**Background**

Teaching labs, research groups and builders of small mobile platforms want a robot arm that works beside people on an ordinary bench. Industrial arms are too heavy and powerful for this, and hobby arms can't carry a useful load. We need a six-axis lightweight robot arm with a permanent two-finger gripper and a quick-release bench mount.

**Goals**

- Carry 0.5 kg at full reach.
- Pick objects off its own bench up to 600 mm from its base axis.
- Turn every joint at least 130° to either side, at 50°/s or more.
- Close the fingertips on thin objects, open them at least 100 mm, and keep hold of the payload if power fails.
- After a power failure the loaded arm may sink, but no faster than 20°/s. Turning it by hand while it is off must do no damage.
- Come off the bench in seconds, without tools.
- Show no cables outside the arm.

**Constraints**

- 600 arms a year, at a middle price for laboratory equipment.
- At most 7 kg with the bench mount, so that one person can carry it.
- 24 V DC from an adapter or a vehicle battery, 100 W at most.
- Indoor use, IP22.
- The mount is fixed to the bench with M6 screws. Without the mount, the arm's underside must fit customers' plates, which have four M6 holes on a 40 mm square.
- The rear of the base offers USB-A, micro-USB, a 14-way mini D ribbon socket, the power inlet and a switch. The arm also has a radio link.
- We are a small robotics firm with our own assembly and test benches. We buy from machine shops, foundries, sheet-metal shops, moulders, printing bureaus, board assemblers and catalogue suppliers.

---

**What the shoulder has to lift**

The worst case is the arm held out level. I choose 760 mm from shoulder axis to grip centre: 280 to the elbow, 140 to the forearm roll, 105 and 105 through the wrist, and 130 to the grip. The shoulder axis stands 243 mm above the arm's underside and 295 mm above the bench. An object gripped 30 mm up is then reached at √(760² − 265²) = 712 mm.

The payload asks for 0.5 × 9.81 × 0.76 = 3.7 N m. I allow 3.2 kg of arm beyond the shoulder with its centre 0.38 m out, which adds 11.9 N m. The shoulder must therefore hold 15.6 N m all day. Reaching 1 rad/s in a quarter of a second, with about 0.9 kg m² of arm and load at full stretch and 0.5 of rotor as felt through a 100:1 gear, adds 5.6 N m for a moment.

**Three sizes of joint**

One size everywhere would be simplest. The medium joint gives 10 N m, too little for the shoulder. The large one at all three wrist axes adds 195 g of gear and motor each, about 0.40, 0.52 and 0.61 m out. That is 2.9 N m more, or 18.5 N m against the 17.8 the large joint gives. So I use one large joint at the shoulder, medium ones at base and elbow, and three small ones beyond.

Each has a frameless motor and a 100:1 strain wave gear, taken at 70% efficiency. The large motor gives 0.5 N m at 5.5 A, so the drive's continuous 2.8 A yields 0.5/5.5 × 2.8 × 100 × 0.7 = 17.8 N m, and 3.8 A yields 24.2 N m at peak, enough for the 21.2 N m of that start. The elbow needs about 7 N m of its 10. Forearm roll and wrist bend need about 2 of their 7. The base axis carries no weight, only acceleration.

At 57.3°/s the large motor turns at 100 rad/s and generates about 9 V, well below 24 V.

**Housings that centre the gear**

Housings are turned and milled from aluminium 6061-T6. Castings would need tools in three sizes and still need every seat machined. Pilots with 0.01 mm of play centre the gear, and a slim crossed roller bearing carries the link. A 42CrMo4 clamp ring squeezes that bearing. It stands 0.5 mm clear of the gear housing's neck, so the screw force goes into the bearing and not into the neck.

**Links: a skeleton inside loose skins**

Load-bearing shells would put the seam in the load path and make every repair structural. I separate the jobs: skeletons of PA6-GF30 carry the load, and 2 mm polycarbonate skins clip round them. At 600 a year both repay injection moulds.

The upper arm is a girder with two flanges 52 mm wide and 4.5 mm thick at the middle, 26.2 mm over both. The same plastic in one 9 mm slab would be some 15 times softer in sideways bending. The shoulder is a closed column; forearm and wrists are channels with a lattice inside.

Nylon creeps under screw heads, so each M3 screw of a nylon link clamps through a steel sleeve onto the actuator. At 1.2 kN a screw and a friction of 0.15, the large joint's six screws on a 68.5 mm circle carry 6 × 1200 × 0.15 × 0.034 = 37 N m. The sleeve's end presses the aluminium with 1200/5.8 = 207 MPa.

**A wrist made of one link twice**

A spherical wrist is easier to compute but needs a fork or a cranked link round its middle joint. I offset the wrist instead, which lets one skeleton and one pair of skins serve both wrist links. The price is 57 mm between the two roll axes, so position and direction must be solved together.

**Wires through the joints**

Central drives would send eight leads from each of six motors through the base joint. At 1 mm each, 48 leads fill 38 mm², and the 5.6 mm bore has 25 mm². I put a drive board on every actuator and chain power and Ethernet from board to board. Two 2.2 mm bundles then pass each joint, through a sleeve that turns with the output. The sleeve's free end carries the magnet of the absolute encoder.

Base, forearm roll and gripper roll could be wound round and round by hand. A hardened pin in a curved groove stops them at 160°, 155° and 155°.

**Power failure without brakes**

Six brakes would add length and mass to every joint. Instead, transistors on each drive board tie the motor's phases together through 0.47 ohm when power goes, and the falling arm brakes itself. I estimate 13°/s at most. A chopper burns returned energy above 31 V, clear of a charging 24 V battery.

**One screw for two fingers**

A 0.063 N m motor directly on a finger pivot would press with 1 N at the grip centre, 60 mm away. Holding 0.5 kg between two soft pads at a friction of 0.5 takes 4.9 N a finger. So one motor turns a screw of 1 mm lead at 38% efficiency: 2π × 63 × 0.38 = 150 N. Through a yoke, links and levers that gives about 15 N a finger at the grip centre with the fingers parallel. Below 50% efficiency the screw can't be driven back, so the grip stays without power.

Each finger is one polypropylene moulding with two living hinges at its waist, so the tip curls round the work. Its pads are moulded on in TPE.

**Base and bench mount**

Four boards stand on the base plate inside an aluminium tube. The tube is open at the rear for the sockets, and has a 46 × 34 mm window in front for the antenna. The plate has the customers' M6 pattern, and the mount's knob bolts to the same holes.

The knob sits in a split socket closed by a cam lever. The shoulder's 24 N m over 28.5 mm of bore is a couple of about 0.85 kN, so I plan on 1 kN in the cross bolt. A 5 mm dowel 30 mm off the axis takes the base joint's torque: 19.6 N m makes 650 N, or 33 MPa in shear.

**Assembly and service**

Actuators are built from the output housing backward and calibrated with their boards. The base comes first, then skeletons and actuators in turn out to the wrist. Forearm and second wrist link receive their actuator before they go on, while its screws can still be reached. Gripper and skins follow. For service the skins unclip and every harness unplugs.

**Check against the brief**

- Payload: met by estimate, 15.6 N m needed and 17.8 available. The margin is thin and rests on estimated link masses.
- Reach on the bench: met, 712 mm.
- Joint travel: met, 145° at the worst joint.
- Speed: met, 57.3°/s at the slowest joints.
- Gripper: travel is met. The tips close, and open to about 160 mm. The screw holds without power, but a lasting grip with warm fingers is to be tested.
- Sinking at 13°/s: to be tested.
- Turning by hand: to be tested. Three joints have stop pins. Shoulder, elbow and wrist bend stop only where the arm meets itself or the bench, and the blow that its skins can take has to be worked out.
- Release without tools, mounting holes, ports and hidden cables: met.
- Radio link: to be tested.
- Work beside people: not shown. The arm's contact and pinch forces must be set against ISO/TS 15066 before release.
- Mass: met by estimate, 6.0 kg with the mount.
- Supply: 24 V is met; 100 W is to be tested. All joints at full torque and speed would draw about 90 W before winding losses, so the controller caps the arm's draw at 100 W.
- IP22: to be tested.
- Price at 600 a year: not costed.

Weak spots I accept:

- The arm gives an estimated 0.8 mm per newton sideways at full reach, and no encoder sees it.
- The large gear housing's register, 0.03 mm of play on 63 mm, needs finer turning than usual.
- Some skin moulds have steep shut-offs that will wear.

One I don't accept: the finger's outer hinge may fold at about 100 N when warm, which would drop the load. At the 3.8 A that the joints get at peak, it would carry up to 76 N. So the gripper board holds its motor to 2.8 A: 76 × 2.8/3.8 = 56 N, at the cost of the extra pinch at peak but not of the 15 N a finger. Polypropylene creeps under a lasting grip, which lowers the load at which the hinge folds. I still have to work that load out for hours of holding, and thicken the hinge if it comes below 56 N.

design.py (build123d, millimetres) builds the pieces and their assembly, and ends with product, the parts list, where each made piece names the folder of its shop programs. Its other words: bodies: what moves as one, the first standing still; joins: how the copies of a body hold; joints: a tree, each at 0 in the pose drawn; stops: copies that meet at the end of a range; loops: pins that close a linkage; couples: gears, screws, belts and cables; cables: drawn only; order: each copy with the way it comes from, and how far; show: about six seconds of the product at work; stands: false if it is held, hung or bolted down; mounted: what a wall, door or bench holds; yearly: how many are made in a year; spec: the ratings, loads, sizes and flows of such a product; drives: what moves each axis; tools: tool points with their payload. Part 1 of 4:

FILE: design.py
"""Six-axis lightweight robot arm with a two-finger gripper, clamped in its quick-connect socket."""
import math
from bisect import bisect
from collections import defaultdict, namedtuple
from functools import cache

from build123d import *


# ---------------------------------------------------------------- axes
BASE_H = 128.3  # underside to joint 1
SHOULDER_L, UPPER_L, FOREARM_L, WRIST_L, GRIP_CENTRE = 115, 280, 140, 105, 130
SHOULDER_OFFSET, FOREARM_OFFSET, WRIST_OFFSET = 30, 20, 28.5  # from a tube's axis to its barrel's joint face
POSE = (-82, -16.3, -95.2, 102, -59.3, -21.5)
LIMITS = (154.1, 150.1, 150.1, 149, 145, 149)
SPEEDS = (57.3, 57.3, 57.3, 57.3, 57.3, 90)

# ---------------------------------------------------------------- skins
DRAFT, END_BEVEL = 0.75, 10
SLOPE = math.tan(math.radians(DRAFT))
WALL = 2
SEAM, SKIN_GAP = 0.4, 0.7  # between two skins of a link, and between two links
LIP, LIP_PLAY = 1.5, 0.15  # the stepped lip behind each seam
TONGUE_W, TONGUE_T, TONGUE_L = 9, 1.4, 7.2  # slotted tongues
WEDGE_W, WEDGE_AT, BARB, RELEASE = 5, (2, 4.7), 0.55, 5  # wedge catches and the slope of their backs
PIN_D, PIN_PLAY, PIN_L, PIN_FOOT = 3, 0.15, 3.5, 4.4  # pins that place a skin on its skeleton
BARREL_R, WRIST_R = 40.5, 32.5
COVER_FILLET = 30
HOOK_W, HOOK_T, HOOK_BARB, HOOK_LAND, LEDGE = 10, 1.3, 0.7, 0.3, 2  # the land centres a cover in its opening

# A limb runs along z from its round end, and its barrels face +y.
# rows: z, back, front, half width, and how full the section is behind and in front (2 is an ellipse).
# clips: y and z of a point inside, and the bearing from there to the seam (0 front, 90 end, 180 back).
Limb = namedtuple("Limb", "rows barrels face radius blend clips")
BASE = Limb(((0, -41, 41, 41, 2, 2), (BASE_H, -BARREL_R, BARREL_R, BARREL_R, 2, 2)), (), 0, 0, 0,
            ((0, 20, 0), (0, 116, 0), (0, 34, 180), (0, 120, 180)))
SHOULDER = Limb(((0, -BARREL_R, BARREL_R, BARREL_R, 2, 2), (48, -38, 31.5, BARREL_R, 2.05, 2.1), (90, -32.5, 18, BARREL_R, 2.2, 2.2),
                 (115, -29.5, 17, BARREL_R, 2.35, 2.2), (156, -26, 17, BARREL_R, 2.35, 2.2)),
                (SHOULDER_L,), SHOULDER_OFFSET, BARREL_R, 8, ((0, 14, 180), (0, 90, 180), (0, 44, 0), (-4, 115, 90)))
UPPER = Limb(((-41, -54, -14, BARREL_R, 3.3, 2.3), (0, -54, -14, BARREL_R, 3.3, 2.3), (70, -54.2, -15, 38, 3, 2.3), (140, -54.4, -15.5, 37, 3, 2.3),
              (210, -54.2, -15, 38, 3, 2.3), (280, -54, -14, BARREL_R, 3.3, 2.3), (321, -54, -14, BARREL_R, 3.3, 2.3)),
             (0, UPPER_L), 0, BARREL_R, 10, ((-33, 0, 270), (-33, 85, 0), (-33, 195, 0), (-33, 280, 90)))
FOREARM = Limb(((0, -WRIST_R, WRIST_R, WRIST_R, 2, 2), (45, -32.6, 26.5, 34, 2.2, 2.05), (95, -33, 11, 36.2, 2.6, 2.2),
                (135, -33, 8, BARREL_R, 3.2, 2.3), (140, -33, 8, BARREL_R, 3.2, 2.3), (181, -33, 8, BARREL_R, 3.2, 2.3)),
               (FOREARM_L,), FOREARM_OFFSET, BARREL_R, 8, ((0, 34, 0), (-10, 80, 0), (-10, 140, 90)))
WRIST = Limb(((0, -WRIST_R, WRIST_R, WRIST_R, 2, 2), (20, -32.4, 31.5, WRIST_R, 2, 2), (45, -31.5, 25.5, WRIST_R, 2.05, 2.1),
              (75, -29, 18.5, WRIST_R, 2.2, 2.25), (105, -26.5, 18, WRIST_R, 2.45, 2.25), (138, -24, 18, WRIST_R, 2.6, 2.25)),
             (WRIST_L,), WRIST_OFFSET, WRIST_R, 7, ((0, 32, 180), (0, 80, 180), (0, 54, 0), (-2, 105, 90)))

# The covers in the backs of upper arm and forearm: radius at the barrels, half width between, z of the hooks and of the ledges.
Cover = namedtuple("Cover", "radius half hooks ledges")
COVERS = {UPPER: Cover(32, 17.5, (0, 55, 110, 170, 225, UPPER_L), (-10.5, 70, 140, 210, UPPER_L + 10.5)),
          FOREARM: Cover(30, 17, (34, 88, FOREARM_L), (48, 74, FOREARM_L + 10.5))}

BAND_H, BAND = 27, 0.3  # the raised band round the foot of the base
PANEL_Y, PANEL_Z, PANEL_RAMP = 36.5, (17, 76), 5  # the flat connector face at the rear

# ---------------------------------------------------------------- actuators
# Along z from the joint plane: the output housing lies above it, the gear and motor housings below.
RATIO, EFFICIENCY = 100, 0.7
DRIVER_AMPS = 2.8, 3.8  # what a drive board gives all day, and at peak
RUN_GAP = 0.5
FACE = 17.5  # joint plane to each of the two faces that the links bolt to
SPLINE_SEAT = -3
BEARING_Z, BEARING_W, CLAMP_T = 4.2, 5, 4
LOCK_PITCH, LOCK_RELIEF = 0.75, 1.2
SEAL_CORD, SEAL_Z = 1.5, 2.2
PLATE_T, BEARING_LIP = 2, 0.8
ROTOR_BEARING, END_PLAY = (10, 19, 5), 0.1  # the front bearing is pressed into its seat, the rear one floats
SLEEVE_BEARING, NOSE_D, NOSE_H, NOSE_LIP = (7, 11, 3), 15, 3.2, 0.6  # it carries the wire sleeve's free end, and its seals shut the grease in
BACK_WALL, SHAFT_RELIEF = 1.2, 0.4  # the motor housing's wall behind the rotor shaft's end, which carries the nose; the room in it for the turning ring
FIT = 0.01  # the play of each pilot and the grip of each bearing seat: together they centre a gear within 0.02
REGISTER_L, REGISTER_PLAY, RING_SPIGOT = 2.5, 0.03, 1  # the gear housing in the motor housing, whose play reaches the gear by a third; the clamp ring in the output bearing
CLAMP_GAP = 0.5  # the clamp ring stands clear of the gear housing's neck, and bears on the output bearing alone
STOP_AT, STOP_PLAY = 270, 0.5  # the bearing of the stop pin in the clamp ring, and its room in the output housing's groove
GEAR_DOWEL, GEAR_DOWEL_HOLE = (2.5, 24), 2.6  # it stands in the clamp ring, and clocks gear housing, circular spline and bearing plate
SPIGOT_PLAY, PILOT_L = 0.35, 2.5  # a housing in its moulded socket; the wire sleeve in the output housing
BUSH_L, BUSH_BEAD, BEAD_L, BUSH_SLIT = 5.5, 0.2, 1, 1.5  # cable bush and grommet are slit, so that their beads can snap in
SHAFT_BORE, SHAFT_COLLAR, HUB_D, HUB_TOP = 7.5, 12.5, 17, 2
SLEEVE_D, SLEEVE_BORE, SLEEVE_FLANGE = 7, 5.6, 1.5
CHANNEL_W, OUTPUT_CHANNEL, MOTOR_CHANNEL = 5.1, 2.3, 3
BACK_D, SPACER_H, SPACER_STUD, SPACER_AT = 42.4, 7, 3, 45  # the drive board stands on two spacers, with its tall parts behind it
LEAD_SLOT, LEAD_R, LEAD_BEND = (3, 16), 15.3, 3  # the motor's plug passes through the slot
OUTPUT_MAGNET_D, MAGNET_T, MAGNET_GAP, SENSOR_R = 15, 2.5, 0.4, 9.4  # the sensor beside it gets 115 mT along the radius and 50 across
BOARD_T, DRIVE_BOARD_D, DRIVE_BOARD_HOLE, DRIVE_BOARD_PCD, BOARD_NOTCH = 1.6, 42, 8, 37, (17, 13)
PLUG_Y, MOTOR_PLUG_X = 14.5, -12.3
BRIDGE, BRIDGE_UNDER_PLUG, GAP_PAD = (7, 5, 1), (0.9, 3.75), (5, 6)  # the bridge lies behind the motor's plug, in line with its phases; a pad fills the gap from there to the motor housing
GROMMET_D, GROMMET_BORE, GROMMET_LIP = 9.5, 5, 0.6  # narrower than the wire sleeve, so that the harness clears the sleeve's turning mouth
LINK_HOLE_D, LINK_THREAD_DEPTH, BOARD_THREAD_DEPTH, SPANNER_HOLE, SPANNER_DEPTH = 3.2, 6, 3.8, 1.5, 1.8
SET_SCREW_Z = (SPLINE_SEAT + HUB_TOP) / 2
PLUG, PLUG_WIRE, PLUG_LANE = (15.8, 6.6, 2), 1.1, (12.6, 6.5)  # Pico-Lock 504050: side entry, eight ways of 1.5 pitch, mated; the height of its wires; what stays free before its mouth
SPIGOT_H, HUB_RIM, BOSS_DOWEL_PLAY = 4, 2.5, 0.05  # the output housing's spigot and its hub; a dowel in the reamed boss of a flexspline, which the wire sleeve's pilot centres
Boss = namedtuple("Boss", "d pcd thread screw_l dowel dowel_pcd")  # a flexspline's boss takes six screws and two dowels
Gear = namedtuple("Gear", "size od width pcd screws thread pitch_d depth bore torque grams")
Motor = namedtuple("Motor", "d stack length gap_d gap bore slots torque amps grams")
Stop = namedtuple("Stop", "d length travel")


class Actuator:
    """One size of joint."""

    def __init__(self, name, gear, boss, motor, link_screws, spline_screw, stop=None):
        self.name, self.gear, self.boss, self.motor, self.spline_screw, self.stop = name, gear, boss, motor, spline_screw, stop
        per_amp = motor.torque / motor.amps * RATIO * EFFICIENCY
        self.rated, self.peak = round(min(per_amp * min(motor.amps, DRIVER_AMPS[0]), gear.torque), 1), round(per_amp * DRIVER_AMPS[1], 1)
        self.spigot, self.pcd = motor.d + 2.4, motor.d + 10.5
        self.register, self.clamp_d, self.bearing_d, self.lock_d, self.belt = (gear.od + more for more in (3, 3, 11, 12, 16))
        self.seal_d, self.cup_room = gear.od + 4.25, round(gear.pitch_d + 1.6, 1)
        self.screws = [(k + 0.5) * 360 / link_screws for k in range(link_screws)]
        self.channels = [k * 360 / link_screws for k in range(link_screws)]
        self.housing_screws = [a for a in self.channels if a % 180]
        self.floor = SPLINE_SEAT + gear.depth
        self.recess = gear.pcd + 5 if self.floor < FACE else motor.d - 5  # in a shallow output housing it also clears the tips of the spline's screws
        self.stop_r = (self.cup_room + gear.od) / 4
        self.boss_t = round(0.08 * gear.pitch_d, 1)
        self.flange = self.floor - self.boss_t - SLEEVE_FLANGE
        self.top = max(FACE + SPIGOT_H, self.flange + boss.screw_l + 0.3)
        self.plate = SPLINE_SEAT - gear.width
        self.split = self.plate - PLATE_T / 2
        self.front_bearing = self.plate - BEARING_LIP - ROTOR_BEARING[2]
        self.stack = self.front_bearing - 4 - motor.stack
        self.rear_wall = self.stack - (motor.length - motor.stack) / 2 - 1.5
        self.shaft_end = self.rear_wall - ROTOR_BEARING[2]
        self.back = self.shaft_end - BACK_WALL
        self.nose = self.back - NOSE_H
        self.sleeve_end = self.nose - MAGNET_GAP - MAGNET_T
        self.board = self.back - SPACER_H


# At the joint they give 7, 10 and 17.8 N m, and at peak 9.9, 19.6 and 24.2.
# The screws of a boss are drawn up to 2.2, 3.8 and 6 kN: at a friction of 0.15 they alone carry 13, 29 and 51 N m.
# Those of a circular spline are drawn up to 0.75, 1.2 and 0.6 kN.
SMALL = Actuator("Small", Gear(11, 40, 5, 35, 6, 2.5, 27.9, 17.2, 7, 7, (25, 10, 17)), Boss(17.8, 13, 3, 10, (2, 8), 14),
                 Motor(40, 8, 15.2, 25.5, 0.4, 17, 12, 0.1, 2.7, (60, 22)), 4, "Screw M2.5x22", Stop(3, 8, 155))
MEDIUM = Actuator("Medium", Gear(14, 50, 6, 44, 6, 3, 35.6, 18.5, 10, 10, (45, 18, 33)), Boss(23, 17, 4, 12, (3, 10), 18.5),
                  Motor(50, 8, 16, 35, 0.6, 26, 18, 0.25, 3.4, (83, 33)), 6, "Button screw M3x25", Stop(4, 10, 160))
LARGE = Actuator("Large", Gear(17, 60, 6.5, 54, 12, 3, 43.2, 21.4, 10, 24, (65, 30, 55)), Boss(27.2, 19, 5, 12, (3, 10), 21.5),
                 Motor(58, 10, 19, 43, 0.6, 33, 18, 0.5, 5.5, (125, 54)), 6, "Button screw M3x25")

# ---------------------------------------------------------------- skeletons
SOCKET_T, SOCKET_FLOOR, POST_D, POST_H = 7, 2.5, 4.8, 2  # the posts only clock a socket until its screws are in
LIMITER_D, LIMITER_HOLE, LIMITER_FLANGE = 4.4, 4.5, (5.8, 0.5)  # a plain steel sleeve round each screw of a socket: it is bonded in, and doesn't stretch the nylon
SCREW_BOSS = 8.1  # it fills the room between a housing's spigot and the skin
DRIVER_D = 6.2  # the way that stays free above each screw of a foot
SEAT = FACE + SOCKET_T  # joint plane to a socket's back
CHORD_W, RIB_W, RUNG_W, WEB_T, LATTICE_R, NODE_CORE, PIN_HOLE_L = 4.4, 4, 3, 3.6, 1, 3, 4.7
COLLAR_W, COLLAR_RAMP = 4.4, 11.5  # the wall that carries a strut round a barrel's socket
FORK_GAP, FORK_W, FORK_T, FORK_H = 4.6, 2, 2, 4  # forks that hold the harness
GIRDER_CROWN, DIAGONAL_W, DIAGONALS_MEET = (17, 2.4), 2.6, 0.5  # the upper arm's front flange falls away beyond this half width, by so much; its diagonals meet just under the flanges' faces, and leave no lumps
COLUMN_SIDE, COLUMN_CORNER, COLUMN_WINDOW = 9, 0.83, ((11, 40), (0, 61))  # the shoulder's octagon: half of its flat side, the slope of its corners; x and z of a window's corners
# The upper arm is a girder of two wide flanges with diagonals between them, the shoulder a closed column; forearm and wrists are channels with a lattice in them.
# rows: z, half width, back and front; ribs: y of the face on which the harness lies; nodes: z at which the diagonals turn;
# collar: its height; forks: their z; pins: z of the skins' pins, which lie at pin_y.
Strut = namedtuple("Strut", "limb foot head rows ribs nodes collar forks pins pin_y")
SHOULDER_STRUT = Strut(SHOULDER, MEDIUM, LARGE, ((SEAT - 1, 26.5, -26.5, 26.5), (76, 25.8, -13, 12), (96, 25.5, -12, 11.7)),
                       -16, (), 13, (68,), (33, 66), -1.5)
UPPER_STRUT = Strut(UPPER, LARGE, MEDIUM, ((20, 26, -46.6, -20.4), (261.5, 26, -46.6, -20.4)),
                    -46.6, tuple(42 + 14 * k for k in range(15)), 18, (84, 196), (72.5, 207.5), -44)
FOREARM_STRUT = Strut(FOREARM, SMALL, MEDIUM, ((SEAT - 1, 26.2, -13, 12), (42, 26.2, -18, 11.3), (56, 25.5, -20.5, 10.2), (92, 25, -25, 2.8), (110, 27, -25, 0), (123, 29, -17.5, -0.5)),
                      -17.5, (56, 74, 92, 109), 13, (92,), (38, 82), -6)
WRIST_STRUT = Strut(WRIST, SMALL, SMALL, ((SEAT - 1, 26.2, -13, 12), (42, 26.2, -14.6, 9.7), (57, 25.2, -17, 8.4), (80, 25.2, -17, 6.8), (100, 25.2, -4.5, 6.8)),
                    -14, (57, 80), 8, (57,), (36, 80), -3)
STRUTS = {strut.limb: strut for strut in (SHOULDER_STRUT, UPPER_STRUT, FOREARM_STRUT, WRIST_STRUT)}

# ---------------------------------------------------------------- base
TUBE_D, TUBE_WAIST, TUBE_BORE, TUBE_TOP, WAIST_Z = 74, 71, 68, BASE_H - FACE, (13, 90)
WINDOW_W, WINDOW_TOP, WINDOW_R = 34, 84, 5
RADIO_WINDOW_W, RADIO_WINDOW_Z = 46, (42, 76)  # the antenna looks out through the front skin
BASE_PLATE_D, BASE_FLANGE, BASE_PLATE_T = 77, 3, 12
MOUNT_SQUARE = 40
TUBE_SCREWS, TUBE_SCREW_Z, TUBE_SCREW_L, BASE_PIN_Z = (0, 180, 245, 295), 7.5, 10, 96
DOWEL_R, DOWEL_HOLE = MEDIUM.pcd / 2 + 1, 4.97
BASE_BOARD_D, BOARD_TONGUE = 64, (32.6, 34.3)
STANDOFFS, STANDOFF_H = ((23, 13), (-23, 13), (0, -26)), 10
TIERS = [BASE_PLATE_T + STANDOFF_H + k * (STANDOFF_H + BOARD_T) for k in range(4)]
ANTENNA_EDGE, STACK, STACKS_AT = -14, (20, 4), ((0, -11), (0, -18))  # one pair of connectors under the bus card, one on it
USB_A, USB_MICRO, USB_MICRO_SUNK = (13.2, 14, 5.8), (7.5, 5.5, 2.6), 1.2  # shells to USB 2.0
USB_A_FLARE = 14.4, 0.6, 7  # the lips round the mouth of a Molex 67643
EXPANSION, EXPANSION_SHELL, EXPANSION_HOLES = (29.5, 8, 9.6), (15.1, 4.5, 5.6), 23.64  # body, shell and latch posts of the 14-way mini D ribbon
LAMP = (4.4, 8, 5)
USB_A_X, USB_MICRO_X, LAMP_X, LAMP_D = -8, 5.4, 13, 3
SWITCH_AT, SWITCH_CUT, POWER_AT, POWER_D = (-8.5, 64), (13, 19.2), (8.5, 64), 12
SUPPLY_PLUG, SUPPLY_PITCH = (7.9, 8.5, 16.5), 3.96  # JST VH, two ways, mated
ARM_PLUG_AT, SUPPLY_PLUG_AT, BUZZER_AT = (0, -7), (0, 14), (-9, 24)
RADIO_COAX_AT, CARD_COAX_AT, COAX_H = (22.5, -9), (8, -18), 2.4
Plated = namedtuple("Plated", "middle apart d")  # two plated holes, for a socket's legs or for spacers
USB_A_LEGS, SUPPLY_PINS = Plated((USB_A_X, PANEL_Y - 10.29), 13.14, 2.3), Plated(SUPPLY_PLUG_AT, SUPPLY_PITCH, 1.7)
SPACER_HOLES = Plated((0, 0), DRIVE_BOARD_PCD, 2.2)
EXPANSION_LEGS = Plated((0, PANEL_Y - EXPANSION_SHELL[1] - EXPANSION[1] / 2), EXPANSION_HOLES, 2.8)
HARNESS_D, SUPPLY_WIRE_D, LEAD_D = 2.2, 1.5, 0.9

# ---------------------------------------------------------------- quick-connect socket
MOUNT_H, COLLAR_D, COLLAR_H, FOOT_D, SKIRT_D, SKIRT_R = 52, 74, 24, 110, 77, 33
MOUNT_TURN = 2
KNOB_D, KNOB_L, KNOB_FLANGE_D, KNOB_FLANGE_T, KNOB_BORE = 40, 36, 71, 4.5, 28
KNOB_PLAY = 0.03  # H7 on g6: with the foot screwed down, the cam closes the bore by 0.06 only
INDEX_AT, INDEX_D, INDEX_SUNK = (-30, 0), 5, 8  # the dowel that takes the base's torque from the knob
MOUNT_HOLLOW = 70, 19  # under the skirt
POCKET_W, POCKET_R, POCKET_FLOOR = 14, 45, 8
BENCH_SCREWS, PLAIN_POCKETS = (60, 180, 300), (110, 250)
BENCH_THREAD = 8  # so far the three screws reach into the bench
NOTCH_X, NOTCH_H, SLIT = 48.5, 9, 2
BOLT_X, BOLT_Z, BOLT_RECESS, BOLT_SEAT = 27.5, MOUNT_H - 12, 12, 16
CAM_R, CAM_THROW, CAM_PAST, CAM_SEAT, CAM_POCKET, CAM_CORNER, BARREL_D = 7.5, 0.8, 8, 17.5, 15, 3.5, 10  # the cam closes 8 degrees past centre
SADDLE_W, SADDLE_H, SADDLE_T, SADDLE_R = 10, 12, 2, 8.2  # the hollow seat of the cam
LEVER_H, LEVER_T, LEVER_EDGE, LEVER_END, LEVER_OPEN, BOLT_SLOT = 13, 4.5, 1.5, 174, 100, 5.5

# ---------------------------------------------------------------- gripper, along z from joint 6
PIVOT, OUTER_PIN = (30.5, 70), (50.5, 68)
PIVOT_D, OUTER_PIN_D, BRACKET_R, EYE_R = 5, 4, 7.2, 4.3
FINGER_W, STRAP_W, EAR_GAP, EYE_GAP, EAR_R = 20, 16, 13.6, 7.8, 6.2
CHEEK_IN, CHEEK_OUT, CHEEK_TOP, CROSSBAR_T = 10.4, 13.4, 71.8, 2.6
GRIP_COVER = ((WRIST_R, SKIN_GAP / 2), (32.1, 38), (30.6, 54), (23.5, 71))  # radius and z: a cone, then an arc
SCOOP = ((32.3, 36.5), (25.7, 51.5), (18, 71))  # y and z of the scoops' arc
COVER_END, COVER_END_R, SLOT_Z = 70.5, 45, 33.5
COVER_RIB = (24.5, 9.5, 1.4)  # x, y and thickness of the ribs that stand on the socket
PALM = ((23, 72.5), (19, 77.3), (0, 74))
PALM_HALF, PALM_R, PALM_LOW = 18.2, 27.4, 62
NIB_AT, NIB_D, NIB_H = (18.5, 69.2), 2.2, 0.6  # the palm pad's nibs, which catch in the cheeks
BRACKET, BRACKET_TAIL = ((26.7, SLOT_Z), (32, SLOT_Z), (33, 46)), ((32.2, SLOT_Z), (32.2, 39), (36.2, 48))  # the tail is rounded to the cover
FIN = ((31.5, 47), (33.3, 43.5), (39.8, 51), (47.8, 57.2))
LEVER_WEB, LEVER_RIM, LEVER_HUB = 4.4, (9.6, 2.6), 5.5
PROXIMAL = ((29, 72), (29, 78), (29.7, 92), (28.3, 118.5), (34.5, 118.5), (38.3, 113), (45.5, 74), (44.5, 69.5), (35, 69.5))
STRAP = ((47.2, 69), (46.7, 74), (39.5, 113.5), (36.2, 118.5), (38.2, 118.5), (42, 115), (54.6, 69))
DISTAL = ((26.8, 121.5), (29.4, 143), (31.3, 149), (32.8, 150.3), (34.2, 149), (39, 124), (38, 121.5))
HINGES = (29, 0.4, 1.5, 1), (37.1, 0.5, 0.8, 1.3)  # two living hinges: x, thickness, land and thickness at the roots; the strap pushes on the outer one, which is short and stout
HINGE_Z, HINGE_L, HINGE_DRAFT = 120, 3.6, 0.5  # their length over the roots
TANG, TANG_W = ((30.6, 143), (29.2, 150), (29.3, 159), (30.9, 159), (32.2, 150), (33.5, 143)), 15  # it stiffens the tip's pad from inside
FINGER_CORE = ((31.6, 43.3, 69), (32.1, 34.6, 115))  # x from and to, and z, at both ends of the hollow
CURL_SLOT = (41, 46.4, 76)  # x from and to, and its roof: the lever can turn 20 degrees further than a root that the work has stopped
BACK_STOP = 83, 3  # top and thickness of the lever's tongue, on which the root's outer wall lies when the finger is straight
SPRING_WIRE, SPRING_R, SPRING_PITCH, SPRING_LEGS, SPRING_PRELOAD = 1.1, 5.7, 1.16, (10.5, 12.5), 40  # it straightens the finger with 110 to 160 N mm, where the hinges need 90
KEYS_Y, KEY_W, KEY_Z, KEY_X = (-5.4, 0, 5.4), 3.2, (124, 141), (36.4, 33.2)  # slots that key the tip's pad
PROXIMAL_PAD = ((25, 77.5), (26, 92), (24, 117.5))  # the gripping faces
DISTAL_PAD = ((24, 122.5), (26.3, 146), (27.3, 157))
FINGERTIP, TIP_CORNER = ((28.2, 159), (27.2, 160.5), (27.2, 163), (31, 162.5), (33.2, 156.5)), 4
RIB_PITCH, RIB_H = 2.4, 0.6
CLOSE, SQUEEZE, OPEN = 17, 3.5, 36  # a finger's swing from parallel; the yoke has room to squeeze on after the tips have met
ARM_R, ARM_ANGLE, LINK_PIN_D, LINK_PIN_L, LINK_HOLE, LINK_BOSS = 13.5, -147, 3, 14, 2.97, 3.1  # the lever's inner arm acts at 9 from the pivot with the tips closed
YOKE_X, YOKE_W, YOKE_R, YOKE_RISE, YOKE_ARCH, LINK_T = 23, 10, 3.3, 7.5, (5, 1.3), 1.5
GUIDE_X, GUIDE_D, GUIDE_L, GUIDE_HOLE, GUIDE_BOSS = 11, 4, 30, 3.97, (6.8, 2)  # two rods that keep the yoke level; their bosses are its stop
NUT_D, NUT_FLANGE, SCREW_D, SCREW_LEAD, SCREW_END, SCREW_COLLAR, SCREW_EFFICIENCY = 6, (8, 1), 4, 1, 29.5, 7, 0.38  # the screw locks itself
GRIP_MOTOR, ROTOR_OVER = Motor(25, 8, 14.8, 15.2, 0.4, 5, 12, 0.063, 2.8, (18, 7)), 0.5
THRUST_BEARING, TOP_BEARING = (5, 13, 4), (5, 8, 2.5)
CAN_D, CAN_H, CAN_BASE, CAN_SPIGOT, CAN_SCREW, CAN_NOTCH = 26.8, 19.2, 2.5, (15, 2), (7.2, 7.5), (-45, 4, 4)  # the notch for the leads: bearing, width and depth
CAP_D, CAP_T, CAP_BOSS = 25.6, 1.4, 11
DECK_X, DECK_T, DECK_NOTCH = 15.5, 3, 15.2
STAND_X, STAND_TOP, STAND_SCREW, STAND_BOSS, TUNNEL = 17.6, 39, (12, 11.9), 7, (3, 30.5)  # the two walls on which the frame stands, and the harness's way through one
GRIP_BOARD_Y, GRIP_BOARD_W, GRIP_BOARD_Z, GRIP_BOARD_TAB, GRIP_BOARD_SCREW_Z = -17.6, 40, (24.8, 56), (14.4, 29), 27.6  # the board stands upright
GRIP_PLUG_Z, GRIP_MOTOR_PLUG_Z = 37.3, 51  # the harness's plug lies on its outer face, the motor's on the inner


def polar(radius, angle, centre=(0, 0)):
    return centre[0] + radius * math.cos(math.radians(angle)), centre[1] + radius * math.sin(math.radians(angle))


def arm_pin(swing):
    return polar(ARM_R, ARM_ANGLE + swing, PIVOT)


def yoke_height(swing):
    x, z = arm_pin(swing)
    return z - math.sqrt(LINK_L ** 2 - (x - YOKE_X) ** 2)


LINK_L = round(math.dist(arm_pin(CLOSE + SQUEEZE), (YOKE_X, SEAT + YOKE_R)), 1)
YOKE_Z = yoke_height(0)
CAM_CENTRE = (BOLT_X, CAM_SEAT + SADDLE_T + CAM_R)
CAM_PIVOT = polar(CAM_THROW, 90 + CAM_PAST, CAM_CENTRE)
STOP_Z = round(yoke_height(-OPEN) + YOKE_RISE, 1)
DECK_Z = STOP_Z + GUIDE_BOSS[1]
CAN_Z = DECK_Z + DECK_T
GRIP_STACK = CAN_BASE + 0.2 + (GRIP_MOTOR.length - GRIP_MOTOR.stack) / 2  # heights in the motor are from the deck's top
TOP_BEARING_Z = GRIP_STACK + GRIP_MOTOR.stack + ROTOR_OVER + 0.5
GRIP_FORCE = 2000 * math.pi * GRIP_MOTOR.torque * SCREW_EFFICIENCY / SCREW_LEAD  # 150 N, which pinches with 7 N at the tips; the gripper board allows no higher peak, to spare the fingers' outer hinges
GRIP_RANGE = (yoke_height(CLOSE) - YOKE_Z, STOP_Z - YOKE_RISE - YOKE_Z)
CLEARANCE = {2: 2.4, 2.5: 2.9, 3: 3.4, 4: 4.5, 5: 5.5, 6: 6.6}
PITCH = {2: 0.4, 2.5: 0.45, 3: 0.5, 4: 0.7, 5: 0.8, 6: 1}
CAP_HEADS, SUNK_HEADS, KEYS = {2: 3.8, 2.5: 4.5, 3: 5.5, 4: 7, 5: 8.5, 6: 10}, {3: 6.72, 6: 13.44}, {2: 1.5, 2.5: 2, 3: 2.5, 4: 3, 5: 4, 6: 5}
TAPPING_HEADS = {2.2: (4.2, 1.8), 2.9: (5.5, 2.4)}
UP, DOWN = (Align.CENTER, Align.CENTER, Align.MIN), (Align.CENTER, Align.CENTER, Align.MAX)


# ================================================================ shared features
def face_of(points, plane=Plane.XY):
    return Face(Wire.make_polygon([plane.from_local_coords(p) for p in points]))


def prism(points, plane, width):
    """A polygon, extruded evenly to both sides of its plane."""
    return Solid.extrude(face_of(points, plane.offset(-width / 2)), plane.z_dir * width)


def rod(d, start, end, end_d=None):
    run = Vector(end) - Vector(start)
    plane = Plane(start, z_dir=run)
    return Solid.make_cone(d / 2, end_d / 2, run.length, plane) if end_d else Solid.make_cylinder(d / 2, run.length, plane)


def blade(points, plane, along, width):
    """A polygon, widened along a direction, and tapering toward the plane's -x."""
    sides = [Wire.make_polygon([plane.from_local_coords(p) + along * side * (width / 2 + p[0] * SLOPE) for p in points]) for side in (-1, 1)]
    return Solid.make_loft(sides, ruled=True)


def block(x, y, z):
    return Solid.make_box(x[1] - x[0], y[1] - y[0], z[1] - z[0], Plane((x[0], y[0], z[0])))


# ================================================================ skins
@cache
def faired(rows):
    """The sizes at any height, on curves that pass through the rows and never overshoot them."""
    heights = [r[0] for r in rows]
    rates = [[(v - u) / (b[0] - a[0]) for u, v in zip(a, b)] for a, b in zip(rows, rows[1:])]
    inner = [[2 * p * q / (p + q) if p * q > 0 else 0 for p, q in zip(a, b)] for a, b in zip(rates, rates[1:])]
    slopes = [[0] * len(rows[0]) if inner else rates[0], *inner, rates[-1]]

    def at(z):
        k = min(max(bisect(heights, z) - 1, 0), len(rates) - 1)
        h = heights[k + 1] - heights[k]
        t = min(max((z - heights[k]) / h, 0), 1)
        weights = (1 + 2 * t) * (1 - t) ** 2, t * t * (3 - 2 * t), t * (1 - t) ** 2 * h, t * t * (t - 1) * h
        return [sum(w * v for w, v in zip(weights, column)) for column in zip(rows[k], rows[k + 1], slopes[k], slopes[k + 1])][1:]
    return at


@cache
def form(limb, depth):
    """Whether a point lies deeper than depth in a limb: its tube, rounded about each barrel and blended into the barrel's neck."""
    sizes = faired(limb.rows)
    low = limb.barrels[0] if len(limb.barrels) > 1 else -math.inf
    high = limb.barrels[-1] if limb.barrels else math.inf

    def inside(x, y, z):
        back, front, half, n_back, n_front = sizes(z)
        across, along = math.hypot(x, z - min(max(z, low), high)), y - (back + front) / 2
        n, share = n_front if along > 0 else n_back, abs(along) / ((front - back) / 2 - depth)
        size = ((across / (half - depth)) ** n + share ** n) ** (1 / n)
        tube = math.hypot(across, along) * (1 - 1 / size) if size else -1
        if along <= 0 or not limb.barrels:
            return tube < 0
        neck = min(math.hypot(x, z - at) for at in limb.barrels) - limb.radius + depth
        blend = limb.blend * min(share, 1) ** 3
        return min(tube, neck) < max(blend - abs(tube - neck), 0) ** 2 / (4 * blend + 1e-9)
    return inside


def reach(limb, depth, start, way):
    """The point at which a line from inside comes within depth of the limb's surface."""
    inside, start, way, near, far = form(limb, depth), tuple(start), tuple(way), 0, 64
    for _ in range(20):
        mid = (near + far) / 2
        near, far = (mid, far) if inside(*(s + mid * w for s, w in zip(start, way))) else (near, mid)
    return Vector(start) + Vector(way) * near


def stations(limb, end):
    """The planes of a limb's sections: square to the tube at first, then fanning round the crotch to the joint face.
    Each is y and z of a point inside, and the way from there to the back."""
    if not limb.barrels:
        return [((0, end + (BASE_H - 2 * end) * k / 4), (-1, 0)) for k in range(5)]
    top, twin, planes = limb.barrels[-1], len(limb.barrels) > 1, []
    first, crotch, count = top / 2 if twin else end, top - limb.radius - limb.blend, 28 if twin else 40
    for t in (k / count for k in range(count + 1)):
        turn, z = math.pi / 2 * t ** 3 * (3.1 - 2.1 * t), first + (crotch - first) * (1 - (1 - t) ** 2.4)
        back, front = faired(limb.rows)(z)[:2]
        run = min((limb.face - end - (back + front) / 2) / max(math.cos(turn), 1e-6), (top - z) / max(math.sin(turn), 1e-6))
        planes.append(((limb.face - end - run * math.cos(turn), z + run * math.sin(turn)), (-math.cos(turn), math.sin(turn))))
    return [((y, top - z), (a, -b)) for (y, z), (a, b) in planes[:0:-1]] + planes if twin else planes


@cache
def half_body(limb, depth=0, start=SEAM / 2, end=SKIN_GAP / 2):
    """The half of a limb beyond x = start, depth under its surface, lofted through its sections."""
    ribs = []
    for (y, z), (a, b) in stations(limb, end):
        back, front = (reach(limb, depth, (start, y, z), (0, s * a, s * b)) for s in (1, -1))
        mid, half = (back + front) / 2, (back - front).length / 2
        wide = reach(limb, depth, mid, (1, 0, 0)).X - start
        ways = [Vector(wide * math.sin(t), half * math.cos(t) * a, half * math.cos(t) * b).normalized() for t in (k * math.pi / 18 for k in range(1, 18))]
        ribs.append([back, *(reach(limb, depth, mid, way) for way in ways), front])
    skin = Face.make_surface_from_array_of_points(ribs, tol=0, min_deg=3, max_deg=3)
    edges = skin.edges().sort_by(lambda edge: edge.position_at(0.5).X)
    seams, ends = edges[:2], edges[2:]
    chords = [Edge.make_line(edge @ 0, edge @ 1) for edge in ends]
    return Solid(Shell([skin, Face(Wire([*seams, *chords])), *(Face(Wire([edge, chord])) for edge, chord in zip(ends, chords))])).fix()


def has_tongue(limb, tongues, z):
    """One half has the lip and tongues, the other the rebate and wedges. The upper arm's halves are one moulding, with both."""
    return z < UPPER_L / 2 if limb == UPPER else tongues


def seam_strips(limb, tongues, lip):
    """The lips that stand on a half's rim, or the rebates cut in it."""
    step = WALL / 2 + 0.2 * (limb == BASE)
    depths = (step, step + WALL / 2 - LIP_PLAY - 0.1 * (limb == BASE)) if lip else (step - LIP_PLAY, WALL + 0.6)
    x, length = (SEAM / 2 + 0.3, -0.3 - LIP) if lip else (-0.5, 0.5 + SEAM / 2 + LIP)
    planes, strips = stations(limb, 3 if lip else 2.5), []
    for way in (1, -1):
        rails = [[reach(limb, depth, (0, y, z), (0, way * a, way * b)) + Vector(x, 0, 0) for depth in depths] for (y, z), (a, b) in planes]
        rails = [pair for pair in rails if has_tongue(limb, tongues, pair[0].Z + (4 if limb == UPPER else 0)) == lip or (limb == UPPER and not lip and pair[0].Z > UPPER_L / 2 - 1)]
        if way > 0 and limb in COVERS:
            beyond = COVERS[limb].radius + (5.5 if lip else 3)
            rails = [pair for pair in rails if pair[0].Z > limb.barrels[-1] + beyond or (limb == UPPER and pair[0].Z < -beyond)]
        if rails:
            sides = [Edge.make_spline(list(side)) for side in zip(*rails)]
            strips.append(Solid.extrude(Face(Wire([*sides, Edge.make_line(*rails[0]), Edge.make_line(*rails[-1])])), Vector(length, 0, 0)))
    return strips


def clip_site(limb, clip):
    """A clip's way into the limb, a function that gives a section (x, depth) its width along the seam, and one for how far the wall has come in at x."""
    y, z, bearing = clip
    way, side = Vector(0, *polar(1, bearing)), Vector(0, *polar(1, bearing + 90))
    left, origin, right = (reach(limb, WALL, Vector(0, y, z) + side * k, way) for k in (-3, 0, 3))
    along, plane = (right - left).normalized(), Plane(origin, x_dir=(1, 0, 0), z_dir=Vector(1, 0, 0).cross(-way))
    return -way, lambda points, width: blade(points, plane, along, width), lambda x: (origin - reach(limb, WALL, plane.from_local_coords((x, 10)), way)).dot(way)


def runs_out(sag, height):
    """The x at which the wall has come in by height."""
    return next(x / 2 for x in range(10, 60) if sag(x / 2) > height)


def tongue(limb, clip):
    """A slotted tongue, and its slot."""
    _, widen, sag = clip_site(limb, clip)
    near = sag(TONGUE_L) + 0.2
    root = runs_out(sag, near + TONGUE_T + 0.9)
    buried = [(x, sag(x) - 0.7) for x in (root, root * 2 / 3, root / 3, SEAM / 2 + 0.3)]
    outline = [(SEAM / 2 - LIP, -0.7), (SEAM / 2 - LIP, near - 0.1), (0.8 - TONGUE_L, near), (-TONGUE_L, near + 0.35), (-TONGUE_L, near + TONGUE_T), (root, near + TONGUE_T + 0.3), *buried]
    slot = [(-WEDGE_AT[1] - 0.3, near - 0.3), (0.3 - WEDGE_AT[0], near - 0.3), (0.3 - WEDGE_AT[0], near + TONGUE_T + 0.4), (-WEDGE_AT[1] - 0.3, near + TONGUE_T + 0.4)]
    return widen(outline, TONGUE_W), widen(slot, WEDGE_W + 0.4)


def wedge(limb, clip):
    _, widen, sag = clip_site(limb, clip)
    tip, (first, last) = sag(TONGUE_L) + 0.2 + BARB, WEDGE_AT
    back = last + (tip + 0.6) * math.tan(math.radians(RELEASE))
    return widen([(first, -0.6), (first, tip - BARB - 0.1), (last - 0.6, tip), (last, tip), (back, -0.6)], WEDGE_W)


def chord_edge(strut, z):
    (z0, x0, *_), (z1, x1, *_) = next(pair for pair in zip(strut.rows, strut.rows[1:]) if z <= pair[1][0] or pair[1] == strut.rows[-1])
    return x0 + (x1 - x0) * (z - z0) / (z1 - z0)


def pin_sites(limb):
    """Where a half skin's pins enter the skeleton or the base tube."""
    if limb == BASE:
        return [Vector(TUBE_D / 2, 0, BASE_PIN_Z)]
    strut = STRUTS[limb]
    return [Vector(chord_edge(strut, z), strut.pin_y, z) for z in strut.pins]


def skin_pins(limb):
    pins = []
    for site in pin_sites(limb):
        pins += [rod(PIN_FOOT - 0.4, site + Vector(0.1, 0, 0), reach(limb, WALL / 2, site, (1, 0, 0)), PIN_FOOT),
                 rod(PIN_D - PIN_PLAY - 0.1, site - Vector(PIN_L - 0.5, 0, 0), site + Vector(0.2, 0, 0), PIN_D - PIN_PLAY)]
    return pins


def cover_prism(limb, grow=0):
    """The bone or keyhole outline, pushed through the limb's back."""
    cover, middle = COVERS[limb], sum(faired(limb.rows)(limb.barrels[-1])[:2]) / 2
    low = limb.barrels[0] if limb == UPPER else -5
    with BuildSketch(Plane.XZ.offset(-middle)) as outline:
        with Locations(*[(0, z) for z in limb.barrels]):
            Circle(cover.radius + grow)
        with Locations((0, low)):
            Rectangle(2 * (cover.half + grow), limb.barrels[-1] - low, align=(Align.CENTER, Align.MIN))
        fillet([v for v in outline.vertices() if abs(abs(v.X) - cover.half - grow) < 0.01 and v.Y > 0], COVER_FILLET - grow)
    return Solid.extrude(outline.sketch.face(), Vector(0, -45, 0))


def back_wall(limb, depth, x, z):
    return reach(limb, depth, (x, sum(faired(limb.rows)(z)[:2]) / 2, z), (0, -1, 0)).Y


def ledge(limb, z):
    """A shelf under the edge of the opening, for the cover to lie on. Those at a round end are narrower."""
    cover, past = COVERS[limb], min(abs(z - barrel) for barrel in limb.barrels)
    if past < cover.radius:
        width, sunk, rim = 6, 1.1, cover.radius + SEAM / 2
        edge, lip = (math.sqrt(rim ** 2 - (past + k * width / 2) ** 2) for k in (-1, 1))
        top = back_wall(limb, WALL, rim, limb.barrels[-1])
    else:
        width, sunk, edge, lip = HOOK_W - 0.5, 0.7, cover.half + SEAM / 2, cover.half + SEAM / 2
        top = max(back_wall(limb, WALL, edge, z + k) for k in (-HOOK_W / 2, HOOK_W / 2))
    root = next(x for x in range(int(edge) + 2, 38) if back_wall(limb, WALL, x, z) > top + HOOK_T + 0.2 + sunk)
    buried = [(x, back_wall(limb, WALL, x, z) - sunk) for x in ((root + edge) / 2, edge + 0.3)]
    return blade([(edge + 0.3, top - 0.1), (lip - LEDGE, top), (lip - LEDGE, top + HOOK_T), (root, top + HOOK_T + 0.2), *buried], Plane.XY.offset(z), Vector(0, 0, 1), width)

def end_bevels(limb):
    """Cones that take a skin's open ends back toward the inside, which gives them their draft."""
    ends = [(Plane.XY, limb.rows[0][3] + BAND * (limb == BASE))] * (limb != UPPER) + [(Plane((0, 0, BASE_H), z_dir=(0, 0, -1)), BARREL_R)] * (limb == BASE)
    ends += [(Plane((0, limb.face, z), z_dir=(0, -1, 0)), limb.radius) for z in limb.barrels]
    fall = math.tan(math.radians(END_BEVEL))
    return [Solid.make_cone(radius + 6, radius - 4, 10 * fall, plane.offset(SKIN_GAP / 2 - 5.8 * fall)) for plane, radius in ends]


def half_skin(limb, tongues, outer, room, openings=()):
    """The +x half: a shell with its lip or rebate, clips and pins."""
    with BuildPart() as skin:
        add(outer)
        add(room, mode=Mode.SUBTRACT)
        for cut in [*openings, *end_bevels(limb), *seam_strips(limb, tongues, lip=False)]:
            add(cut, mode=Mode.SUBTRACT)
        slotted = [tongue(limb, clip) for clip in limb.clips if has_tongue(limb, tongues, clip[1])]
        wedges = [wedge(limb, clip) for clip in limb.clips if not has_tongue(limb, tongues, clip[1])]
        ledges = [ledge(limb, z) for z in COVERS[limb].ledges] if limb in COVERS else []
        add([*seam_strips(limb, tongues, lip=True), *(blade - slot for blade, slot in slotted), *wedges, *ledges, *skin_pins(limb)])
    return skin.part


@cache
def make_tongue_skin(limb):
    """The half with the tongues; of the upper arm, either half."""
    return half_skin(limb, True, half_body(limb), half_body(limb, WALL, -1, -1), [cover_prism(limb, SEAM / 2)] if limb in COVERS else [])


@cache
def wedge_half(limb):
    return half_skin(limb, False, half_body(limb), half_body(limb, WALL, -1, -1), [cover_prism(limb, SEAM / 2)] if limb in COVERS else [])


def make_wedge_skin(limb):
    return mirror(wedge_half(limb), Plane.YZ)


def hook(limb, z):
    """A snap hook of a cover, and the height of its catch."""
    stem = (COVERS[limb].radius if z in limb.barrels else COVERS[limb].half) - SEAM / 2
    land, tip, root = stem + HOOK_LAND, stem + SEAM + HOOK_BARB, back_wall(limb, WALL / 2, stem, z)
    catch = max(back_wall(limb, WALL, tip, z + k * (z not in limb.barrels)) for k in (-HOOK_W / 2, HOOK_W / 2)) + 0.1
    outline = [(stem - HOOK_T - 0.15, back_wall(limb, WALL / 2, stem - HOOK_T, z)), (stem, root), (land, root + 0.4), (land, catch), (tip, catch), (tip, catch + 0.6),
               (stem - 0.3, catch + 3.5), (stem - HOOK_T, catch + 3.5)]
    if z in limb.barrels:
        axis, span = Axis((0, 0, z), (0, 1, 0)), math.degrees(HOOK_W / stem)
        return Solid.revolve(face_of(outline, Plane.XY.offset(z)).rotate(axis, -span / 2), span, axis), catch
    return prism(outline, Plane.XY.offset(z), HOOK_W), catch


def cover_half(limb):
    with BuildPart() as half:
        add(half_body(limb, 0, 0))
        add(cover_prism(limb, -SEAM / 2), mode=Mode.INTERSECT)
        add(half_body(limb, WALL, -1, -1), mode=Mode.SUBTRACT)
        add([hook(limb, z)[0] for z in COVERS[limb].hooks])
    return half.part


@cache
def make_cover(limb):
    with BuildPart() as cover:
        add(cover_half(limb))
        mirror(about=Plane.YZ)
    return cover.part


def base_body(depth, rear, start=SEAM / 2, end=SKIN_GAP / 2):
    """Half of the base's skin, with x pointing out of it; the rear half has the flat connector face."""
    radius = lambda z: faired(BASE.rows)(z)[2] - depth
    band = [(radius(end) + BAND, end), (radius(BAND_H) + BAND, BAND_H - BAND), (radius(BAND_H), BAND_H)] if not depth else [(radius(end), end)]
    with BuildPart() as body:
        with BuildSketch(Plane.XZ):
            Polygon((0, end), *band, (radius(BASE_H), BASE_H - end), (0, BASE_H - end), align=None)
        revolve(axis=Axis.Z)
        add(block((-50, start), (-50, 50), (-5, BASE_H + 5)), mode=Mode.SUBTRACT)
        if rear:
            flat, (low, high), ramp = PANEL_Y - depth, PANEL_Z, PANEL_RAMP + 2
            add(prism([(flat, low - depth / 2), (flat + ramp, low - depth / 2 - ramp), (flat + ramp, high + depth / 2 + ramp), (flat, high + depth / 2)], Plane.XZ, 100), mode=Mode.SUBTRACT)
    return body.part.solid()


def panel_openings():
    """Cut-outs for USB-A, micro-USB, the expansion socket, the switch, the power socket, the lamp and the buzzer."""
    through, top = (PANEL_Y - WALL - 1, PANEL_Y + 1), [z + BOARD_T for z in TIERS]
    boxes = [(USB_A_X, top[0] + USB_A[2] / 2, USB_A_FLARE[0] + 0.6, USB_A_FLARE[2] + 0.6), (USB_MICRO_X, top[0] + USB_MICRO[2] / 2, USB_MICRO[0] + 0.9, USB_MICRO[2] + 0.9),
             (0, top[1] + EXPANSION[2] / 2, EXPANSION[0] + 0.4, EXPANSION[2] + 0.4), (*SWITCH_AT, *SWITCH_CUT)]
    rounds = [(*POWER_AT, POWER_D + 0.2), (LAMP_X, top[0] + 2.5, LAMP_D + 0.2), *((BUZZER_AT[0] + x, top[2] + 2, 2.4) for x in (-4, 0, 4))]
    return [block(through, (-x - w / 2, -x + w / 2), (z - h / 2, z + h / 2)) for x, z, w, h in boxes] + [rod(d, (through[0], -x, z), (through[1], -x, z)) for x, z, d in rounds]


def make_rear_base_skin():
    return half_skin(BASE, True, base_body(0, True), base_body(WALL, True, -1, -1), panel_openings())


def make_front_base_skin():
    return mirror(half_skin(BASE, False, base_body(0, False), base_body(WALL, False, -1, -1)), Plane.YZ)


# ================================================================ turned pieces
def contour(outside, inside):
    """Outside and inside of a turned piece, both from its low end: given as (diameter, z), with a chamfer as third figure, and returned as (radius, z)."""
    loop, sides = [*outside, *inside[::-1]], ([], [])
    for k, (d, z, *edge) in enumerate(loop):
        corner = Vector(d / 2, z)
        near = [Vector(p[0] / 2, p[1]) for p in (loop[k - 1], loop[(k + 1) % len(loop)])]
        points = [corner + (p - corner).normalized() * edge[0] for p in near] if edge else [corner]
        sides[k >= len(outside)].extend((round(p.X, 3), round(p.Y, 3)) for p in points)
    return sides[0], sides[1][::-1]


def turned(profile):
    with BuildPart() as piece:
        with BuildSketch(Plane.XZ):
            add(face_of([*profile[0], *profile[1][::-1]]))
        revolve(axis=Axis.Z)
    return piece.part


def ring(outside, bore, low, high, edge=0.2):
    return contour([(outside, low, edge), (outside, high, edge)], [(bore, low, edge), (bore, high, edge)])


def circle_of(diameter, angles):
    return [polar(diameter / 2, angle) for angle in angles]


def four(x, y):
    return [(x, y), (-x, y), (-x, -y), (x, -y)]


def evenly(count, first=0):
    return [first + k * 360 / count for k in range(count)]


def bores(spots, d, low, high):
    return [rod(d, (x, y, low), (x, y, high)) for x, y in spots]


def channels(size, top, depth):
    """The open slots in a housing's face that take the socket's posts."""
    with BuildPart() as slots:
        with BuildSketch(Plane.XY.offset(top)):
            with PolarLocations(size.pcd / 2 + 3, len(size.channels)):
                SlotCenterToCenter(6, CHANNEL_W)
        extrude(amount=depth)
    return slots.part


# ================================================================ actuators
def bead_groove(s):
    """Root diameter, and the two walls."""
    return s.gear.bore + 2 * BUSH_BEAD + 0.1, s.floor + PILOT_L, s.floor + PILOT_L + BEAD_L + 0.15


def boss_screws(s):
    return circle_of(s.boss.pcd, evenly(6))


def boss_dowels(s):
    return circle_of(s.boss.dowel_pcd, evenly(2, 90))


def boss_dowel_hole(s):
    return max(s.boss.dowel[0] - 2 * FIT, 2)  # no reamer is smaller than 2, in whose H7 hole the m6 dowel grips


def output_housing_profile(s):
    seat, relief, room, spigot = BEARING_Z + BEARING_W, BEARING_Z, s.clamp_d + 0.9, FACE + SPIGOT_H
    floor = [(room, s.floor)] if s.floor < FACE - 3 else [(room, FACE - 3.1), (s.recess, FACE - 3.1), (s.recess, s.floor)]
    hub = [(s.boss.d + 2 * HUB_RIM, spigot), (s.boss.d + 2 * HUB_RIM, s.top, 0.5)] if s.top > spigot else []
    root, low, high = bead_groove(s)
    return contour([(s.belt, RUN_GAP / 2, 0.3), (s.belt, FACE, 0.3), (s.spigot - SPIGOT_PLAY, FACE), (s.spigot - SPIGOT_PLAY, spigot, 0.5), *hub],
                   [(s.lock_d, RUN_GAP / 2, 0.2), (s.lock_d, relief - LOCK_RELIEF), (s.lock_d + 0.3, relief - LOCK_RELIEF), (s.lock_d + 0.3, relief), (s.bearing_d, relief), (s.bearing_d, seat),
                    (s.gear.od + 7, seat), (s.gear.od + 7, seat + 0.3), (room, seat + 0.3), *floor, (s.gear.bore, s.floor, 0.3),
                    (s.gear.bore, low), (root, low), (root, high), (s.gear.bore, high), (s.gear.bore, s.top, 0.5)])


def stop_groove(s):
    """Half the angle of its middle line, its width and its depth. The stop pin meets its two ends."""
    return s.stop.travel - math.degrees(STOP_PLAY / s.stop_r), s.stop.d + 2 * STOP_PLAY, BEARING_Z + BEARING_W - RING_SPIGOT + s.stop.length + STOP_PLAY - s.floor


def stop_pin(s):
    return circle_of(2 * s.stop_r, [STOP_AT])


@cache
def make_output_housing(s):
    with BuildPart() as housing:
        add(turned(output_housing_profile(s)))
        add(channels(s, FACE, -OUTPUT_CHANNEL), mode=Mode.SUBTRACT)
        add(bores(circle_of(s.pcd, s.screws), 3, FACE - LINK_THREAD_DEPTH, FACE), mode=Mode.SUBTRACT)
        add(bores(boss_screws(s), s.boss.thread, s.floor, s.top), mode=Mode.SUBTRACT)
        add(bores(boss_dowels(s), boss_dowel_hole(s), s.floor, s.top), mode=Mode.SUBTRACT)
        if s.stop:
            half, width, depth = stop_groove(s)
            with BuildSketch(Plane.XY.offset(s.floor)):
                SlotArc(Edge.make_three_point_arc(*circle_of(2 * s.stop_r, (-half, 0, half))), width)
            extrude(amount=depth, dir=(0, 0, 1), mode=Mode.SUBTRACT)
    return housing.part


def lock_ring_profile(s):
    return contour([(s.lock_d, 0.4, 0.5), (s.lock_d, BEARING_Z - 0.8), (s.bearing_d - 0.4, BEARING_Z - 0.1), (s.bearing_d - 0.4, BEARING_Z)],
                   [(s.seal_d + 0.3, 0.4, 0.4), (s.seal_d + 0.3, BEARING_Z - 0.4), (s.gear.od + 7, BEARING_Z - 0.4), (s.gear.od + 7, BEARING_Z)])


def spanner_holes(s):
    return circle_of(s.gear.od + 8.2, evenly(2))


@cache
def make_lock_ring(s):
    with BuildPart() as lock:
        add(turned(lock_ring_profile(s)))
        add(bores(spanner_holes(s), SPANNER_HOLE, 0.4, 0.4 + SPANNER_DEPTH), mode=Mode.SUBTRACT)
    return lock.part


def clamp_ring_profile(s):
    return contour([(s.gear.od + FIT, -RING_SPIGOT, 0.3), (s.gear.od + FIT, 0), (s.clamp_d, 0), (s.clamp_d, CLAMP_T, 0.3)], [(s.cup_room, -RING_SPIGOT, 0.3), (s.cup_room, CLAMP_T, 0.3)])


def spline_holes(s):
    return circle_of(s.gear.pcd, evenly(s.gear.screws))


def gear_dowel(s):
    return circle_of(s.gear.pcd, [180 / s.gear.screws])


def stack_holes(s, low, high):
    """For the screws and the dowel that run through the gear to the clamp ring."""
    return bores(spline_holes(s), CLEARANCE[s.gear.thread], low, high) + bores(gear_dowel(s), GEAR_DOWEL_HOLE, low, high)


@cache
def make_clamp_ring(s):
    with BuildPart() as clamp:
        add(turned(clamp_ring_profile(s)))
        add(bores(spline_holes(s), s.gear.thread, -RING_SPIGOT, CLAMP_T), mode=Mode.SUBTRACT)
        add(bores(gear_dowel(s), GEAR_DOWEL[0] - 2 * FIT, -RING_SPIGOT, CLAMP_T), mode=Mode.SUBTRACT)
        if s.stop:
            add(bores(stop_pin(s), s.stop.d - 2 * FIT, -RING_SPIGOT, CLAMP_T), mode=Mode.SUBTRACT)
    return clamp.part


def seal_groove(s):
    """Root diameter, and the two walls."""
    return s.seal_d + 0.3 - 1.7 * SEAL_CORD, SEAL_Z - 1, SEAL_Z + 1


def gear_housing_profile(s):
    (root, low, high), neck, tip, end = seal_groove(s), s.gear.od - FIT, BEARING_Z + BEARING_W - RING_SPIGOT - CLAMP_GAP, s.split - REGISTER_L
    return contour([(s.register - REGISTER_PLAY, end, 0.3), (s.register - REGISTER_PLAY, s.split), (s.belt, s.split, 0.3), (s.belt, -RUN_GAP / 2, 0.3), (s.seal_d, -RUN_GAP / 2),
                    (s.seal_d, low), (root, low), (root, high), (s.seal_d, high), (s.seal_d, BEARING_Z, 0.2), (neck, BEARING_Z), (neck, tip, 0.3)],
                   [(s.gear.od, end, 0.3), (s.gear.od, SPLINE_SEAT), (s.cup_room, SPLINE_SEAT, 0.3), (s.cup_room, tip, 0.3)])


@cache
def make_gear_housing(s):
    with BuildPart() as housing:
        add(turned(gear_housing_profile(s)))
        add(stack_holes(s, SPLINE_SEAT, FACE), mode=Mode.SUBTRACT)
        add(bores(circle_of(s.pcd, s.screws), 3, s.split, 0), mode=Mode.SUBTRACT)
        add(bores(circle_of(s.pcd, s.housing_screws), 2.5, s.split, 0), mode=Mode.SUBTRACT)
    return housing.part


def bearing_plate_profile(s):
    seat, bore = s.plate - BEARING_LIP, ROTOR_BEARING[1] - FIT
    return contour([(23, s.front_bearing, 0.3), (23, s.plate - PLATE_T), (s.gear.od - FIT, s.plate - PLATE_T, 0.3), (s.gear.od - FIT, s.plate, 0.3)],
                   [(bore, s.front_bearing, 0.3), (bore, seat), (16.5, seat), (16.5, s.plate)])


@cache
def make_bearing_plate(s):
    with BuildPart() as plate:
        add(turned(bearing_plate_profile(s)))
        add(stack_holes(s, s.plate - PLATE_T, s.plate), mode=Mode.SUBTRACT)
    return plate.part


def rotor_shaft_profile(s):
    """The journals are ground to k5."""
    journal, seat, low, high = ROTOR_BEARING[0], s.motor.bore - 0.03, s.stack - 2, s.stack + s.motor.stack + 2
    return contour([(journal, s.shaft_end, 0.3), (journal, s.rear_wall), (SHAFT_COLLAR, s.rear_wall), (SHAFT_COLLAR, low), (seat, low, 0.4), (seat, high),
                    (s.motor.bore + 2, high), (s.motor.bore + 2, high + 1.4, 0.2), (SHAFT_COLLAR, high + 1.4), (SHAFT_COLLAR, s.front_bearing), (journal, s.front_bearing), (journal, HUB_TOP, 0.3)],
                   [(SHAFT_BORE, s.shaft_end), (SHAFT_BORE, HUB_TOP)])


@cache
def make_rotor_shaft(s):
    return turned(rotor_shaft_profile(s))


def wire_sleeve_profile(s):
    pilot, under = s.gear.bore - FIT, s.flange + SLEEVE_FLANGE
    return contour([(SLEEVE_D - FIT, s.sleeve_end, 0.3), (SLEEVE_D - FIT, s.flange), (s.boss.d, s.flange, 0.2), (s.boss.d, under, 0.2), (pilot, under), (pilot, s.floor + PILOT_L)],
                   [(SLEEVE_BORE, s.sleeve_end, 0.2), (SLEEVE_BORE, s.floor + PILOT_L, 0.2)])


@cache
def make_wire_sleeve(s):
    with BuildPart() as sleeve:
        add(turned(wire_sleeve_profile(s)))
        add(bores(boss_screws(s), CLEARANCE[s.boss.thread], s.flange, s.flange + SLEEVE_FLANGE), mode=Mode.SUBTRACT)
    return sleeve.part


def cable_bush_profile(s):
    body, bead = s.gear.bore - 0.04, s.gear.bore + 2 * BUSH_BEAD
    return contour([(bead, 0, 0.45), (bead, BEAD_L), (body, BEAD_L), (body, BUSH_L)], [(SLEEVE_BORE, 0), (SLEEVE_BORE, BUSH_L, (s.gear.bore - SLEEVE_BORE) / 4)])


def slit_ring(profile):
    with BuildPart() as ring:
        add(turned(profile))
        Box(20, BUSH_SLIT, 20, align=(Align.MIN, Align.CENTER, Align.CENTER), mode=Mode.SUBTRACT)
    return ring.part


def make_cable_bush(s):
    """It keeps the harness off the output housing. The large joint takes the medium one."""
    return slit_ring(cable_bush_profile(s))


def grommet_profile():
    body, bead, top = DRIVE_BOARD_HOLE - 0.1, DRIVE_BOARD_HOLE + 2 * BUSH_BEAD, BOARD_T + GROMMET_LIP
    return contour([(bead, -GROMMET_LIP, 0.3), (bead, -0.05), (body, -0.05), (body, BOARD_T), (GROMMET_D, BOARD_T), (GROMMET_D, top, 0.2)], [(GROMMET_BORE, -GROMMET_LIP, 0.2), (GROMMET_BORE, top, 1)])


def make_grommet():
    """It stands still in the drive board, and leads the harness into the wire sleeve."""
    return slit_ring(grommet_profile())


def motor_housing_profile(s):
    seat, bore, lip, recess = s.shaft_end - END_PLAY, s.motor.d + 0.05, s.nose + NOSE_LIP, s.split - REGISTER_L - 0.2
    rear, small, shoulder = ROTOR_BEARING[1] + FIT, SLEEVE_BEARING[1] - FIT, s.shaft_end - SHAFT_RELIEF
    body = [(BACK_D - SPIGOT_PLAY, s.back, 0.5)] if s is SMALL else [(BACK_D, s.back, 0.3), (BACK_D, s.rear_wall - 3), (s.spigot - SPIGOT_PLAY, s.rear_wall - 3, 1)]
    return contour([(NOSE_D, s.nose, 0.3), (NOSE_D, s.back), *body, (s.spigot - SPIGOT_PLAY, -FACE), (s.belt, -FACE, 0.3), (s.belt, s.split, 0.3)],
                   [(9.6, s.nose), (9.6, lip), (small, lip), (small, shoulder, 0.3), (16.5, shoulder), (16.5, seat), (rear, seat), (rear, s.rear_wall, 0.3),
                    (s.motor.d - 1.4, s.rear_wall), (s.motor.d - 1.4, s.stack), (bore, s.stack), (bore, recess, 0.3), (s.register, recess), (s.register, s.split, 0.3)])


def spacer_sites():
    """On the motor housing; the board lies the other way up."""
    return circle_of(DRIVE_BOARD_PCD, evenly(2, 180 - SPACER_AT))


@cache
def make_motor_housing(s):
    with BuildPart() as housing:
        add(turned(motor_housing_profile(s)))
        add(channels(s, -FACE, MOTOR_CHANNEL), mode=Mode.SUBTRACT)
        add(bores(circle_of(s.pcd, s.screws), LINK_HOLE_D, -FACE, s.split), mode=Mode.SUBTRACT)
        add(bores(circle_of(s.pcd, s.housing_screws), CLEARANCE[2.5], -FACE, s.split), mode=Mode.SUBTRACT)
        add(bores(spacer_sites(), 2, s.back, s.back + BOARD_THREAD_DEPTH), mode=Mode.SUBTRACT)
        with BuildSketch(Plane.XY.offset(s.back)):
            with Locations((LEAD_R, 0)):
                SlotOverall(*LEAD_SLOT[::-1], rotation=90)
        extrude(amount=s.rear_wall - s.back, mode=Mode.SUBTRACT)
    return housing.part
